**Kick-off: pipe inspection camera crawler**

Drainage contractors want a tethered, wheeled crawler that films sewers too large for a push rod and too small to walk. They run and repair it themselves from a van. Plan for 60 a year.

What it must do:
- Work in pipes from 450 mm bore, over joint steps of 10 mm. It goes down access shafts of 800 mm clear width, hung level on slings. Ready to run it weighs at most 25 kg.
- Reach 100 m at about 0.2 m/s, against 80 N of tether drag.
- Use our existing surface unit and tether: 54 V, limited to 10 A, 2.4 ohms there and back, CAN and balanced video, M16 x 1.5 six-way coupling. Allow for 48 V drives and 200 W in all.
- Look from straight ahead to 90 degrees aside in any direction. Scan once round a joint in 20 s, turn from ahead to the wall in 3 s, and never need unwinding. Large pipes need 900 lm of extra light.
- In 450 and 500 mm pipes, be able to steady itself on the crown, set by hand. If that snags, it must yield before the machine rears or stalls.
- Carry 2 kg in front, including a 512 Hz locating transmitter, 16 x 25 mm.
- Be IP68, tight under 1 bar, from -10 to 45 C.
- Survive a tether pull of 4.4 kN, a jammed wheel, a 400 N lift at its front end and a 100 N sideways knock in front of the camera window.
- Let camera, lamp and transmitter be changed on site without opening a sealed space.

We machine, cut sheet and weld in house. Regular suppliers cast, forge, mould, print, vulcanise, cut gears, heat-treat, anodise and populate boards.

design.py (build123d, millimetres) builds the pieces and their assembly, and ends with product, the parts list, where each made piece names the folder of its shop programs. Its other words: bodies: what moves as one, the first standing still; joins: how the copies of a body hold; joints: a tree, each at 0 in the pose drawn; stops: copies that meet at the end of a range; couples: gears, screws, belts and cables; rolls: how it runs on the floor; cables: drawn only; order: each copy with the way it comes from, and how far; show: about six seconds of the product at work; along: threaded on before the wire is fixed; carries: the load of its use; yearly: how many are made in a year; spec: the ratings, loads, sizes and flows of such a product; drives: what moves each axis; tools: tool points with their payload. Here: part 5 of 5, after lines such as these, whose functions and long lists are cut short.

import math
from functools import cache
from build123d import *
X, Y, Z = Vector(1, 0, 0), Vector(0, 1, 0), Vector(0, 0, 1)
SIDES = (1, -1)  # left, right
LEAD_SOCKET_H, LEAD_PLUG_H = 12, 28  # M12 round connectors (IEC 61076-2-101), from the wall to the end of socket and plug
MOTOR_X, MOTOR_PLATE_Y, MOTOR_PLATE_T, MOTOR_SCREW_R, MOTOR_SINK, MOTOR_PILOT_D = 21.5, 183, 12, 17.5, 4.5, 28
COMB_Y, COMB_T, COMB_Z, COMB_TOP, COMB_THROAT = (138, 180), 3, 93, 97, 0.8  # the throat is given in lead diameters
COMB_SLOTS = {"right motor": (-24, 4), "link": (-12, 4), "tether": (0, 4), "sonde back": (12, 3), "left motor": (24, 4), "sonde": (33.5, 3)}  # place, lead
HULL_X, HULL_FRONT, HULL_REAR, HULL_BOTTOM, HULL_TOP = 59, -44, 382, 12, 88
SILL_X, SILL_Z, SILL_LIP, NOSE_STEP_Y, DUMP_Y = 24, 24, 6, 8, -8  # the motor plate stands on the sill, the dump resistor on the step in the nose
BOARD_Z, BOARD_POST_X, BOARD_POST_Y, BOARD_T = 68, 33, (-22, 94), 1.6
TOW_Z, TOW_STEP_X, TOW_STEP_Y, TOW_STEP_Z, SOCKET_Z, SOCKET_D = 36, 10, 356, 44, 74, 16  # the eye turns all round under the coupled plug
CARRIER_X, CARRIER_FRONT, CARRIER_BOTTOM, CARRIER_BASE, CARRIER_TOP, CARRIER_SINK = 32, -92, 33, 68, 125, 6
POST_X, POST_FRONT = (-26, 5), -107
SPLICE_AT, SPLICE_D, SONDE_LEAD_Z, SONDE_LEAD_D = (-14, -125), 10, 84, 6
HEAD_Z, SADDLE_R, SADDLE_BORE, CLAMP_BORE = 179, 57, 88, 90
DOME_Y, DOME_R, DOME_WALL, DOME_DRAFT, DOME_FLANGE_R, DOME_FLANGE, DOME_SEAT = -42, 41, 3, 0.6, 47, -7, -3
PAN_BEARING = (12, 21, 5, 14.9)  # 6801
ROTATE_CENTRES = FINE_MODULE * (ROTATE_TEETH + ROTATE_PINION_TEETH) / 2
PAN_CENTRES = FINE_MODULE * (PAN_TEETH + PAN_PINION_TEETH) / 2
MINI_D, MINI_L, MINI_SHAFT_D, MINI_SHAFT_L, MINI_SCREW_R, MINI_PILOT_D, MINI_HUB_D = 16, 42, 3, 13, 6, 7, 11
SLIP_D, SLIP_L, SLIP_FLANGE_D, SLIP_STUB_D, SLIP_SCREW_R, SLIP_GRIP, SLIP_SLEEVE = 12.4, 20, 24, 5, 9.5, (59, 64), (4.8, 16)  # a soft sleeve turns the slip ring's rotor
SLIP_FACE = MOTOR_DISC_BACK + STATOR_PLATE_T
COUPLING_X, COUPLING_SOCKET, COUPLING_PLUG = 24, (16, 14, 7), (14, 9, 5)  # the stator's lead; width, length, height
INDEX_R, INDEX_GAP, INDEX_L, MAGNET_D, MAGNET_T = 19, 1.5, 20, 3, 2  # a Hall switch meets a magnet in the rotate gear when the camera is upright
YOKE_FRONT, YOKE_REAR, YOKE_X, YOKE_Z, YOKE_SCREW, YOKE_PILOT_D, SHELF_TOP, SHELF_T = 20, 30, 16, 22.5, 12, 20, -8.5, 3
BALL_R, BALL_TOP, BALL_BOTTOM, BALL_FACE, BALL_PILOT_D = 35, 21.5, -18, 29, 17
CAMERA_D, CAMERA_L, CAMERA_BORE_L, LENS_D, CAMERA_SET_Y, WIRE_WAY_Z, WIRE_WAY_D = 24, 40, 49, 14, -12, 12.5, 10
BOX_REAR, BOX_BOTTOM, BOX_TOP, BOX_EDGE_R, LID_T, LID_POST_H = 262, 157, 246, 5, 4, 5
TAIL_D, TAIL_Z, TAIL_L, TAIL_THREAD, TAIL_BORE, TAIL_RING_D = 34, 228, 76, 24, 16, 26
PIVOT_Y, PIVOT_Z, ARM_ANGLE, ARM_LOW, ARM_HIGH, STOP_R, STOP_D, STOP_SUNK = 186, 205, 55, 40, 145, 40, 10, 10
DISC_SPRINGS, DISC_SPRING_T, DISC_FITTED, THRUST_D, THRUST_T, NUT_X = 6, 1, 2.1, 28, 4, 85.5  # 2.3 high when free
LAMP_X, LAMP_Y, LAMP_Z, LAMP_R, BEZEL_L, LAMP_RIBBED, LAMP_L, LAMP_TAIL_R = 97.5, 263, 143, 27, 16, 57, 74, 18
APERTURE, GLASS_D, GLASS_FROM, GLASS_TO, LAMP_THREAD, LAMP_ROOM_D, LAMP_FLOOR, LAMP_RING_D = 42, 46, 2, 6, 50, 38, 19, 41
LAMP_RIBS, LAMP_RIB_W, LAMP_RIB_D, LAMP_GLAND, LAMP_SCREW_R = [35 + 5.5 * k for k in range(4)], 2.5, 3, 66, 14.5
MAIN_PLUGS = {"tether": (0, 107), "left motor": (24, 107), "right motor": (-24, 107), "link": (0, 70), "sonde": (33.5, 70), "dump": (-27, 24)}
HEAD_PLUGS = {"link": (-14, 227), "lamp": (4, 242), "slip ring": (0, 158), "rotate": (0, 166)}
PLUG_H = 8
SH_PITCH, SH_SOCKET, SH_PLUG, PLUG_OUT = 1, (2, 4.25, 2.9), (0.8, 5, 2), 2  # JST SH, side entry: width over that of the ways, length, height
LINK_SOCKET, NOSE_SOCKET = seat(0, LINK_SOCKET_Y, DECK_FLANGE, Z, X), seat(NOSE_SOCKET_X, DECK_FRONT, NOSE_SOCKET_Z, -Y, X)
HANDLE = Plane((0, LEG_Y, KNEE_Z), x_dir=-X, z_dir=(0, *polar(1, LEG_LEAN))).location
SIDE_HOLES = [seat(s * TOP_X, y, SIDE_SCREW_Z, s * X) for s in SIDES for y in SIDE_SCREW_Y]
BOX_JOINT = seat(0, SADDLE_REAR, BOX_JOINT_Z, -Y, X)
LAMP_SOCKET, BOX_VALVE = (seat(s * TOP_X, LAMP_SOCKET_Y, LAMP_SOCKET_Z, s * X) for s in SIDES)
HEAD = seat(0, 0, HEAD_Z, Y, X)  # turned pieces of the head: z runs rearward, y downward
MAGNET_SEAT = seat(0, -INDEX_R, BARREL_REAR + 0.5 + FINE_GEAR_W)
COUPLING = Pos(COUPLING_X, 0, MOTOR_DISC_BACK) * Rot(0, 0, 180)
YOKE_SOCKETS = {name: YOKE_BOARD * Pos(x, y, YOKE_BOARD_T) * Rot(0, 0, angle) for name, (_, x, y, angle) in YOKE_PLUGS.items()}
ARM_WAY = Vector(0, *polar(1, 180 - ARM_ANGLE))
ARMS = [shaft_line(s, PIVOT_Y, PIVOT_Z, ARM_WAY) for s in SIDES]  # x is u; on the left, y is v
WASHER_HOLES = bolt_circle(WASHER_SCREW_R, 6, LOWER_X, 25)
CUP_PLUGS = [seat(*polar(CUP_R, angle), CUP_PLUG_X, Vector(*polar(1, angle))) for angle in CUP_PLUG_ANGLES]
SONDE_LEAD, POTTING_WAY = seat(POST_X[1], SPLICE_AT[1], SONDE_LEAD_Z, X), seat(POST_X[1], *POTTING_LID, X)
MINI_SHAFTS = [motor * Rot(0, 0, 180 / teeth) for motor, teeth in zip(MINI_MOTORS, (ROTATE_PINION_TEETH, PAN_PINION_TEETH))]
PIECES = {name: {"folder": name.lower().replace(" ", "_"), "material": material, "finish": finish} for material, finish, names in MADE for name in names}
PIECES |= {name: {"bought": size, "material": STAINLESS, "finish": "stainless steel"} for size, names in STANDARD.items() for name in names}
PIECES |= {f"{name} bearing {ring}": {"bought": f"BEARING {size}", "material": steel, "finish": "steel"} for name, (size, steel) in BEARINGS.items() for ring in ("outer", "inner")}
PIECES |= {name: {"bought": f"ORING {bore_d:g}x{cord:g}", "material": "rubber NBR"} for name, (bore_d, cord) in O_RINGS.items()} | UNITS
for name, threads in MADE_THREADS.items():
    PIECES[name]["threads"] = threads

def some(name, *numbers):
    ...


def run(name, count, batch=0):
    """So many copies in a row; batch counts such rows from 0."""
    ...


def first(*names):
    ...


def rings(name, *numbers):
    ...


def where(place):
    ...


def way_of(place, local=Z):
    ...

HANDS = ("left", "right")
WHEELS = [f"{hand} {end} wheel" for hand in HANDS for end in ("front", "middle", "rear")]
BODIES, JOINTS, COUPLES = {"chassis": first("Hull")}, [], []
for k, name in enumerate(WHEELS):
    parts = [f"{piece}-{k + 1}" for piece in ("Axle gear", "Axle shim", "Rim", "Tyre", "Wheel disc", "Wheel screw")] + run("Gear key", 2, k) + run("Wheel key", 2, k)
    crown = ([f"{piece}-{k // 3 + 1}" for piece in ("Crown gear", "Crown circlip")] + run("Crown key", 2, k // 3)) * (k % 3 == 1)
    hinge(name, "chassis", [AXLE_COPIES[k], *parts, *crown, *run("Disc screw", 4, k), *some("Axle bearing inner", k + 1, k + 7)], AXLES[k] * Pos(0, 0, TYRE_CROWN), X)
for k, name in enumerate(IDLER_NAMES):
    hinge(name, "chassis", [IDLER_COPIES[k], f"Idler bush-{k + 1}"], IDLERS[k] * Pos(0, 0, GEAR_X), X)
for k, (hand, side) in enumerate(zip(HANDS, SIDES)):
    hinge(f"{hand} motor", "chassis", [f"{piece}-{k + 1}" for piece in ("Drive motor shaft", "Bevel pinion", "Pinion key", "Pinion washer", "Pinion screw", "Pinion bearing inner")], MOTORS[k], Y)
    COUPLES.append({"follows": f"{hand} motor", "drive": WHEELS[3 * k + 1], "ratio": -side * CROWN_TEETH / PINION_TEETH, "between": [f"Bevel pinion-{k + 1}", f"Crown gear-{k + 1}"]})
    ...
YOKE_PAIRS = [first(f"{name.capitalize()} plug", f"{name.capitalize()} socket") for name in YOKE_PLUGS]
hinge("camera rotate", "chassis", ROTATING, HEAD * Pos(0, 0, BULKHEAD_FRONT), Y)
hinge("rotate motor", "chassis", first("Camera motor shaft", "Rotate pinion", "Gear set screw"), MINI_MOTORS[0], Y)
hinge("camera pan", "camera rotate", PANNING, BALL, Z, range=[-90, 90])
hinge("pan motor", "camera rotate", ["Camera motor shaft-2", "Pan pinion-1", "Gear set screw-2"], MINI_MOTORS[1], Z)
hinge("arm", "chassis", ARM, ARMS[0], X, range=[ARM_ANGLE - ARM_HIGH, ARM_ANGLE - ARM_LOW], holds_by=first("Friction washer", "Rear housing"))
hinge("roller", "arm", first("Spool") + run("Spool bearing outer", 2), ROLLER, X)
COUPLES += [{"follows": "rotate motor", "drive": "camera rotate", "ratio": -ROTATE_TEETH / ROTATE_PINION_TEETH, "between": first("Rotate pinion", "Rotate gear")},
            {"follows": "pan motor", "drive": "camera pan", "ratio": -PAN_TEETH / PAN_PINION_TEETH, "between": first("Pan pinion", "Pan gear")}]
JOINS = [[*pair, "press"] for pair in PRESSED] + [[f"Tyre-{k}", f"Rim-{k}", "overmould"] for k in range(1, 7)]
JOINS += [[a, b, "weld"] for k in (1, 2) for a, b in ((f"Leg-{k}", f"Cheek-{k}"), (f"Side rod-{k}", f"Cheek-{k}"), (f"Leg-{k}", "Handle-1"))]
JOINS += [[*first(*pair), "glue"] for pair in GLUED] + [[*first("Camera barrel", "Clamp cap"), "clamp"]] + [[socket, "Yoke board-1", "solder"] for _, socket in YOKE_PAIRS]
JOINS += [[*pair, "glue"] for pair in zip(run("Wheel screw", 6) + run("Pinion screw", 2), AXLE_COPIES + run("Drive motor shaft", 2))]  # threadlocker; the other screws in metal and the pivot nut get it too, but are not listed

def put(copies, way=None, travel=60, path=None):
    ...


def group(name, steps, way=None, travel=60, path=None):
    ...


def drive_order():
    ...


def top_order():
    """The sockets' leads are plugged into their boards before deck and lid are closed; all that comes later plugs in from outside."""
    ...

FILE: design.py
def camera_order():
    """All that turns is wired and plugged on the bench. The plugs of light ring and camera go up through the trunnion before the camera slides home, and the rotor's through the spindle."""
    ball = [put("Camera ball-1"), put("Camera-1", -Y), put("Camera set screw-1", -Z), put("Light ring-1", -Y), put(run("Light ring screw", 2), -Y), put("Lens shroud-1", -Y), put("Pan gear-1", -Z), put(run("Pan gear screw", 2), -Z)]
    yoke = [put("Yoke-1"), put(run("Fork dowel", 2), Z), put(run("Fork dowel", 2, 1), -Z), put("Lead bush-1", Y), put(["Camera motor-2", "Camera motor shaft-2"], Z), put(run("Camera motor screw", 2, 1), -Z), put("Pan pinion-1", -Z), put("Gear set screw-2", way_of(MINI_SHAFTS[1], X), 30)]
    yoke += group("ball", ball, -Y)
    for k, side in enumerate(SIDES):
        yoke += group(f"fork {k + 1}", [put(f"Fork arm-{k + 1}"), put(rings("Pan", k + 1), -side * Z)], side * Z) + [put(run("Fork screw", 2, k), side * Z)]
    yoke += [put("Spindle-1", Y), put(run("Yoke screw", 4), Y), *group("slip ring", [put(first("Slip ring stator", "Slip ring rotor")), put("Rotor sleeve-1", -Y)], Y)]
    yoke += group("yoke board", [put("Yoke board-1"), put([socket for _, socket in YOKE_PAIRS], Z)], Z) + [put(run("Yoke board screw", 2), Z)]
    yoke += [put(plug, way_of(at, -Y), 30) for (plug, _), at in zip(YOKE_PAIRS, YOKE_SOCKETS.values())]
    disc = [put("Motor disc-1"), put(first("Camera motor", "Camera motor shaft"), Y), put(run("Camera motor screw", 2), -Y), put("Rotate pinion-1", -Y), put("Gear set screw-1", way_of(MINI_SHAFTS[0], X))]
    disc += [put("Index switch-1", Y), put("Index nut-1", Y)]
    head = [put("Camera barrel-1"), put(run("Motor disc dowel", 2), Y), put(rings("Spindle", 1), -Y, 90), put(rings("Spindle", 2), Y), *group("yoke", yoke, -Y, 120)]
    head += [put("Rotate gear-1", Y), put("Index magnet-1", Y), put("Gear set screw-3", X), put("Spindle circlip-1", Y)]
    head += [put(run("Standoff", 3), Y), *group("motor disc", disc, Y), put(run("Motor disc screw", 3), Y), put("Stator plate-1", -X), put(run("Stator plate screw", 2) + run("Slip ring screw", 2), Y)]
    head += [put("Stator socket-1", Y), put("Stator plug-1", path=[-8 * Z, 60 * Y])]
    head += [put("Dome seal-1", -Y, 100), put("Dome-1", -Y, 100), put("Dome ring-1", -Y, 100), put("Guard rod-1", -Y), put("Barrel seal-1", Y, 80)]
    steps = [put("Clamp base-1", -Y), put(run("Clamp base screw", 4), -Y), put("Head plug-1", -Y, 140), *group("camera head", head, -Y, 140)]
    steps += [*group("clamp cap", [put("Clamp cap-1"), put("Clamp pin-1", -Z)], Z), put(run("Clamp screw", 4), Z, 80), put("Hood-1", Z)]
    for k, side in enumerate(SIDES):
        steps += [put(f"{HANDS[k].title()} side plate-1", side * X), put(run("Hood screw", 2, k) + run("Side plate screw", 3, k) + [f"Side plate screw-{len(SIDE_HOLES) + k + 1}"], side * X)]
    return steps

def fittings_order():
    lamp = [put("Lamp body-1"), put("Lamp gland-1", Z), put("Lamp board-1", -Y), put(run("Lamp board screw", 3), -Y), *[put(copy, -Y) for copy in first("Lamp lens", "Lamp seal", "Lamp glass", "Lamp bezel")]]
    lamp += [put("Lamp post-1", -Z), put("Lamp screw-1", -Z)]
    steps = []
    for k, side in enumerate(SIDES):
        n, out = k + 1, side * X
        rail = [put(f"{HANDS[k].title()} rail-1"), put(run("Lug", 2, k), -Z), put(run("Lug screw", 4, k), -Z), put(f"Rail button-{n}", out), put(f"Button screw-{n}", out)]
        rail += group(f"sleeve {n}", [put(f"Rod sleeve-{n}"), put(f"Rod collar-{n}", -Y)], Z) + [put(run("Sleeve screw", 2, k), -Z)]
        rail += (group("lamp", lamp, path=[-2 * Z, 60 * X]) + [put(run("Lamp post screw", 2), -Z)]) * (side > 0)
        steps += group(f"rail {n}", rail, out) + [put(run("Rail screw", 4, k), out)]
    block = [put("Sonde block-1"), put("Sonde-1", Y), {"put": first("Potting resin"), "in_place": "poured"}, put("Potting lid-1", X), put(run("Potting lid screw", 2), X)]
    block += [put("Block face screw-1", -Y), put("Tool plate-1", -X), put("Block screw-1", -X)]
    steps += [put("Lead plug-2", X), put("Cross beam-1", -Y), put(run("Beam screw", 2), -Y), put("Tool carrier-1", -Y), put(run("Carrier screw", 2), -Y, 80), put("Accessory screw-3", X)]
    steps += group("sonde", block, -Y) + [put(run("Tool plate screw", 2), -X), put(run("Strap", 2), X), put(run("Strap screw", 4), X), put("Lead guard-1", X), put(run("Guard screw", 2), X)]
    steps += [put("Lead plug-1", path=[-14 * Y, 5 * Z, 100 * X])]
    for k, side in enumerate(SIDES):
        steps += [put(f"Strut-{k + 1}", path=[5 * side * X, -180 * Y]), put(run("Strut screw", 2, k) + [f"Accessory screw-{k + 1}"], side * X)]
    frame = [put("Handle-1")]
    for k, side in enumerate(SIDES):
        n = k + 1
        frame += [put(f"Leg-{n}", way_of(HANDLE, -Y)), put(f"Cheek-{n}", Y), put(f"Side rod-{n}", side * X)]
        frame += [put(f"Knob-{k + 3}", way_of(HANDLE)), put(f"Frame screw-{n}", way_of(HANDLE))]
    steps += group("frame", frame, -Y, 260)
    for k, side in enumerate(SIDES):
        steps += [put(some("Knob", k + 1, k + 5), side * X), put([f"Knob screw-{k + 1}", f"Frame screw-{k + 3}"], side * X), put(f"Rod set screw-{k + 1}", Z)]
    return steps


def arm_order():
    steps = []
    for k, side in enumerate(SIDES):
        n, out = k + 1, side * X
        steps += group(f"lower arm {n}", [put(f"Lower bar-{n}"), put(f"Dowel-{k + 5}", out), put(f"Friction washer-{n}", -out), put(run("Washer screw", len(WASHER_HOLES), k), out)], out)
    cup = [put("Spring cup-1"), *[put(f"Cup plug-{n}", way_of(ARMS[0] * at), 20) for n, at in enumerate(CUP_PLUGS, 1)]]
    steps += [put("Pivot shaft-1", -X, 160), *group("spring cup", cup, X), *[put(copy, X) for copy in run("Disc spring", DISC_SPRINGS) + first("Thrust sleeve", "Cup lid")], put(run("Cup screw", 6), X), put("Pivot nut-1", X)]
    upper = [put("Spool axle-1"), put("Spool-1", X, 100)]
    for k, side in enumerate(SIDES):
        upper += [put(rings("Spool", k + 1), side * X), put(f"Spool spacer-{k + 1}", side * X)]
    upper += [put("Upper bar-1", X), put("Spool screw-1", X), *group("cross piece", [put("Cross piece-1"), put("Cross piece pin-1", X), put("Cross piece pin-2", -X)], -X)]
    upper += [put("Upper bar-2", -X), put("Spool screw-2", -X), put("Arm bolt-2", X), put("Arm bolt-4", -X)]
    return steps + group("upper arms", upper, ARM_WAY, 120) + [put("Arm bolt-1", X), put("Arm bolt-3", -X)]


def cable(d, finish, body, start, *points, end):
    """Runs through the points; it leaves the first along start and reaches the last along end. A point may name another body first."""
    stops = [(p[0], Vector(p[1:])) if isinstance(p[0], str) else (body, Vector(p)) for p in points]
    at = [p for _, p in stops]
    ways = [start, *[(b - a).normalized() * (c - b).length + (c - b).normalized() * (b - a).length for a, b, c in zip(at, at[1:], at[2:])], end]
    return {"d": d, "finish": finish, "through": [[on, list(p), [round(v, 3) for v in way.normalized()]] for (on, p), way in zip(stops, ways)]}


def main_plug(name):
    return (*MAIN_PLUGS[name], BOARD_Z + BOARD_T + PLUG_H)


def head_plug(name):
    return (*HEAD_PLUGS[name], BOX_BOTTOM + LID_POST_H + BOARD_T + PLUG_H)


def behind(socket):
    return where(socket * Pos(0, 0, -6))


def plug_end(socket):
    return where(socket * Pos(0, 0, LEAD_PLUG_H))


def over_guard(name):
    """Through both combs, and down to the main board's rear edge."""
    x, y, z = main_plug(name)
    return [*combed(name, *COMB_Y), (x, y + 14, COMB_Z), (x, y + 4.5, z + 11), (x, y, z)]


def yoke_plug(name):
    return where(YOKE_SOCKETS[name] * Pos(0, -PLUG_OUT, SH_SOCKET[2] / 2))


def combed(name, *ys):
    """A lead's straight way through its slot in each of these combs, from rear to front."""
    return [(COMB_SLOTS[name][0], y + k * COMB_T, COMB_Z) for y in sorted(ys, reverse=True) for k in SIDES]


ROTOR_END, IN_TRUNNION = (0, SLIP_GRIP[0], HEAD_Z), HEAD_Z + YOKE_Z + PAN_BEARING[2] / 2
COUPLING_IN, COUPLING_OUT = (where(HEAD * COUPLING * Pos(0, y, COUPLING_SOCKET[2] / 2)) for y in (-PLUG_OUT, COUPLING_SOCKET[1]))
# the head's leads lie in a loop in the saddle, so that it can be drawn out and unplugged
SERVICE_LOOP = [(32, 112, 188), (18, 120, 208), (-10, 121, 212), (-30, 112, 198), (-29, 99, 188), (-14, 94, 186), plug_end(BOX_JOINT)]
TO_HEAD_BOARD = [behind(BOX_JOINT), (5, 155, 190), (14, 158, 204), (4, 159, 217), (-11, 160, 208), (-7, 161, 188)]

product = {
    "name": "Pipe inspection camera crawler",
    "yearly": 60,
    "pieces": PIECES,
    "bodies": BODIES,
    "joins": JOINS,
    "joints": JOINTS,
    "stops": [{"joint": "arm", "at": ARM_ANGLE - ARM_LOW, "between": first("Lower bar", "Stop pin")}, {"joint": "arm", "at": ARM_ANGLE - ARM_HIGH, "between": ["Lower bar-1", "Stop pin-2"]}],
    "couples": COUPLES,
    "rolls": {"along": [0, -1, 0], "wheels": [[name, f"Tyre-{k + 1}"] for k, name in enumerate(WHEELS)]},
    "drives": [
        *[{"joint": f"{hand} middle wheel", "by": [f"Drive motor-{k}", f"Drive motor shaft-{k}"], "rated": 10, "peak": 21, "speed": 240} for k, hand in enumerate(HANDS, 1)],
        {"joint": "camera rotate", "by": first("Camera motor", "Camera motor shaft"), "rated": 0.26, "peak": 0.4, "speed": 23},
        {"joint": "camera pan", "by": ["Camera motor-2", "Camera motor shaft-2"], "rated": 0.16, "peak": 0.25, "speed": 37},
    ],
    "tools": [{"on": "Tool carrier-1", "at": [0, POST_FRONT, CARRIER_BASE], "payload_kg": 2}, {"on": "Camera-1", "at": [0, DOME_Y - BALL_FACE, HEAD_Z], "payload_kg": 0}],
    # Supply: a fixed 54 V from the surface unit, limited to 10 A, and tripped after a second at that; 100 m of 1.5 mm2 (2.4 ohms) leave 51 V when cruising and 43 V at rated pull.
    #   Its stop button cuts this rail, and the drives halt when CAN falls silent. The CAN transceivers work through 25 V of ground shift (the return core drops 6 V); video is balanced, into a floating input.
    #   A 24 V TVS array guards the CAN pair at each connector by which it leaves a board.
    # Main board: all parts on the rail bear 100 V, over a surge diode that clamps at 94 V. When the crawler brakes or is hauled back, a chopper holds the rail to 61 V through the dump resistor (37 W).
    #   A 3.15 A fuse for each MOSFET bridge of the drive motors (1.9 A each, held to 48 V and 2.7 A by an amplified shunt, encoders on the same leads). Three converters, each fused at 1 A and limiting its own current:
    #   12 V for the hull (gate drivers, 3.3 V logic, tilt and pressure sensors, sonde fused 0.1 A), 12 V for the head (0.6 A), and 0.92 A for the lamp (8.5 W, 1000 lm, dimmed). The link takes the last two, CAN and video up.
    # Head board: two bridges for the camera motors (12 V, 0.1 A each, with encoders), the index switch's input and the head's pressure sensor;
    #   12 V for camera (0.2 A) and light ring (0.12 A, dimmed), fused 0.5 A. No brakes: the gearheads and shorted windings hold.
    # Yoke board: it shares the slip ring's 12 ways out to pan motor, camera and light ring, each on a keyed plug of its own.
    "cables": [
        cable(8, "grey rubber", "chassis", Y, (0, HULL_REAR + 60, SOCKET_Z), (0, 480, SOCKET_Z - 2), (20, 580, 25), (90, 680, 4), end=X + Y),  # tether
        cable(3, "stainless steel", "chassis", Z, (0, HULL_REAR + 31, TOW_Z - 4), (0, HULL_REAR + 46, TOW_Z + 11), (2, 500, 42), (20, 580, 25), end=X + 3 * Y - Z),  # lanyard: it takes the tether's pull off the plug
        cable(4, "red plastic", "chassis", -Y, (0, HULL_REAR - 12, SOCKET_Z), (0, 330, SOCKET_Z), (0, 260, 78), *over_guard("tether"), end=-Z),
        *[cable(4, "black plastic", "chassis", Z - Y, (s * MOTOR_X, 342, 66), (s * MOTOR_X, 318, 73), (s * MOTOR_X, 240, 75), *over_guard(f"{hand} motor"), end=-Z) for s, hand in zip(SIDES, HANDS)],
        cable(2.5, "white plastic", "chassis", Z, main_plug("dump"), (-33.5, 28, 85.5), (-40.5, 32, 77), (-40.5, 32, 62), (-36, 18, 42), (-33, DUMP_Y + 1, SILL_Z + 7.5), end=-Y),
        # the deck's two leads are long enough for it to be held up while they are plugged in and snapped into the combs; their slack lies on the motors' cases and on the guard
        cable(4, "black plastic", "chassis", -Z, behind(LINK_SOCKET), (-3, 359, 77), (-10, 347, 71), (-14, 329, 77), (8, 307, 85), (22, 282, 81), (1, 260, 84), (-23, 240, 82), (-14, 208, 91),
              *combed("link", *COMB_Y), (-11, 104, 94), (-5, 82, 94), (-1, 73, 87), main_plug("link"), end=-Z),
        cable(3, "black plastic", "chassis", Z, main_plug("sonde"), (33.5, 74, 88), (33.5, 85, COMB_Z), *combed("sonde", COMB_Y[0])[::-1], (34, 155, 96), (30, 162, 98), (17, 163, 98), (11.5, 155, 96),
              *combed("sonde back", COMB_Y[0]), (8, 80, 98), behind(NOSE_SOCKET), end=-Y),
        cable(6, "black rubber", "chassis", Z, plug_end(LINK_SOCKET), (0, 380, 162), (0, 398, 200), (0, 372, TAIL_Z), (0, 345, TAIL_Z), (0, 300, TAIL_Z), (-2, 255, TAIL_Z), (-11, 231, 205), head_plug("link"), end=-Z),
        cable(SONDE_LEAD_D, "black rubber", "chassis", -Y, plug_end(NOSE_SOCKET), (14, -11, 106), (35, -15, 113), (52, -36, 118), (42, -68, 121),
              (31, -107, 122), (29, -123, 106), (19, -126, 89), where(SONDE_LEAD), where(SONDE_LEAD * Pos(0, 0, -3)), (*SPLICE_AT, SONDE_LEAD_Z), end=-X),
        cable(2.5, "white plastic", "chassis", Z, head_plug("lamp"), (8, 240, 196), (11, 226, 210), (11, 212, 198), (9, 220, 180), (16, 235, 171), behind(LAMP_SOCKET), end=X),
        cable(5, "white plastic", "chassis", X, plug_end(LAMP_SOCKET), (85, 218, 169), (90, 180, 180), (90, 158, 208), (90, 176, 233), (91, 215, 238), (93, 262, 235),
              (96, 310, 218), (LAMP_X, LAMP_Y + LAMP_GLAND, 180), (LAMP_X, LAMP_Y + LAMP_GLAND, 168), (LAMP_X, LAMP_Y + LAMP_GLAND, 156), (LAMP_X, 312, 140), (LAMP_X, LAMP_Y + LAMP_FLOOR, LAMP_Z), end=-Y),
        *[cable(d, "grey plastic", "chassis", Y, *TO_HEAD_BOARD, head_plug(name), end=-Z) for d, name in ((2.5, "slip ring"), (2, "rotate"))],
        cable(2.5, "grey plastic", "chassis", Y, (0, SLIP_FACE + 5, HEAD_Z), (2, 99.5, 176.5), (13.5, 102, 165), (21.5, 93.5, 164.5), (24, 88.5, 170), COUPLING_IN, end=Z),  # slip ring
        cable(2.5, "grey plastic", "chassis", Z, COUPLING_OUT, (24, 89, 200), (26, 97, 205), (26, 110, 205), *SERVICE_LOOP[1:], end=Y),
        cable(2, "grey plastic", "chassis", Z, (0, 116, HEAD_Z - ROTATE_CENTRES + MINI_D / 2), (8, 112, 167), (24, 109, 173), *SERVICE_LOOP, end=Y),  # rotate motor
        cable(1.5, "grey plastic", "chassis", Y, where(HEAD * MAGNET_SEAT * Pos(0, 0, INDEX_GAP + INDEX_L)), (7, 100, 195), (15, 103, 182), (26, 107, 178), *SERVICE_LOOP, end=Y),  # index switch
        cable(2.5, "grey plastic", "camera rotate", -Y, ROTOR_END, (0, 32, HEAD_Z), (2, 20.5, HEAD_Z), (11.5, 11, 181), (18, -4, 189.5), (23.5, -10, 198), (21.5, -14, 207), yoke_plug("rotor"), end=-X),
        cable(1.5, "grey plastic", "camera rotate", -X, yoke_plug("pan motor"), (-17.5, -14, 210), (-19.5, -6.5, 208), (-15, 0, 208), (0.5 - MINI_D / 2, DOME_Y + PAN_CENTRES, 209), end=X),
        # these two twist in the trunnion as the camera pans
        cable(1.5, "black plastic", "camera rotate", -Y, yoke_plug("camera"), (-2.5, -38.5, 209), (-2, -40.5, IN_TRUNNION), ("camera pan", -1.5, -39.5, 198), ("camera pan", -1, -36, HEAD_Z + CAMERA_D / 2), end=Y - Z),
        cable(1.5, "red plastic", "camera rotate", -Y, yoke_plug("light ring"), (4, -39, 209.5), (2, DOME_Y, IN_TRUNNION),
              ("camera pan", 1.5, -43.5, 198.5), ("camera pan", 0, -49, 194), ("camera pan", 0, -57, 193.5), ("camera pan", 0, DOME_Y - BALL_FACE, 194), end=-Y),
    ],
    "order": drive_order() + top_order() + camera_order() + fittings_order() + arm_order(),
    "show": [
        {"light": True, "move": {"roll": 200}, "seconds": 1.5},
        {"move": {"camera pan": 70, "arm": -25}, "seconds": 1.5},
        {"move": {"camera rotate": 180, "roller": 360}, "seconds": 2},
        {"move": {"camera pan": -45, "roll": 350, "arm": 0}, "seconds": 1.5},
    ],
    "carries": [{"on": first("Tool carrier"), "newtons": 20}],
    "spec": {
        "grams": 18000,
        "volts": 48, "watts": 200, "ip": 68,
        "loads": [
            {"on": "Towing eye-1", "newtons": 4400, "way": [0, 1, 0]},  # the most that the tether can pull
            {"in": "Hull-1", "bar": 1.5},  # the relief valves open here
            {"joint": "left middle wheel", "newton_metres": 21},  # a jammed wheel, at the bridge's current limit
            {"on": "Handle-1", "newtons": 400, "way": [0, 0, 1]},  # twice the crawler's weight
            {"on": "Guard rod-1", "newtons": 100, "way": [1, 0, 0]},
        ],
    },
}
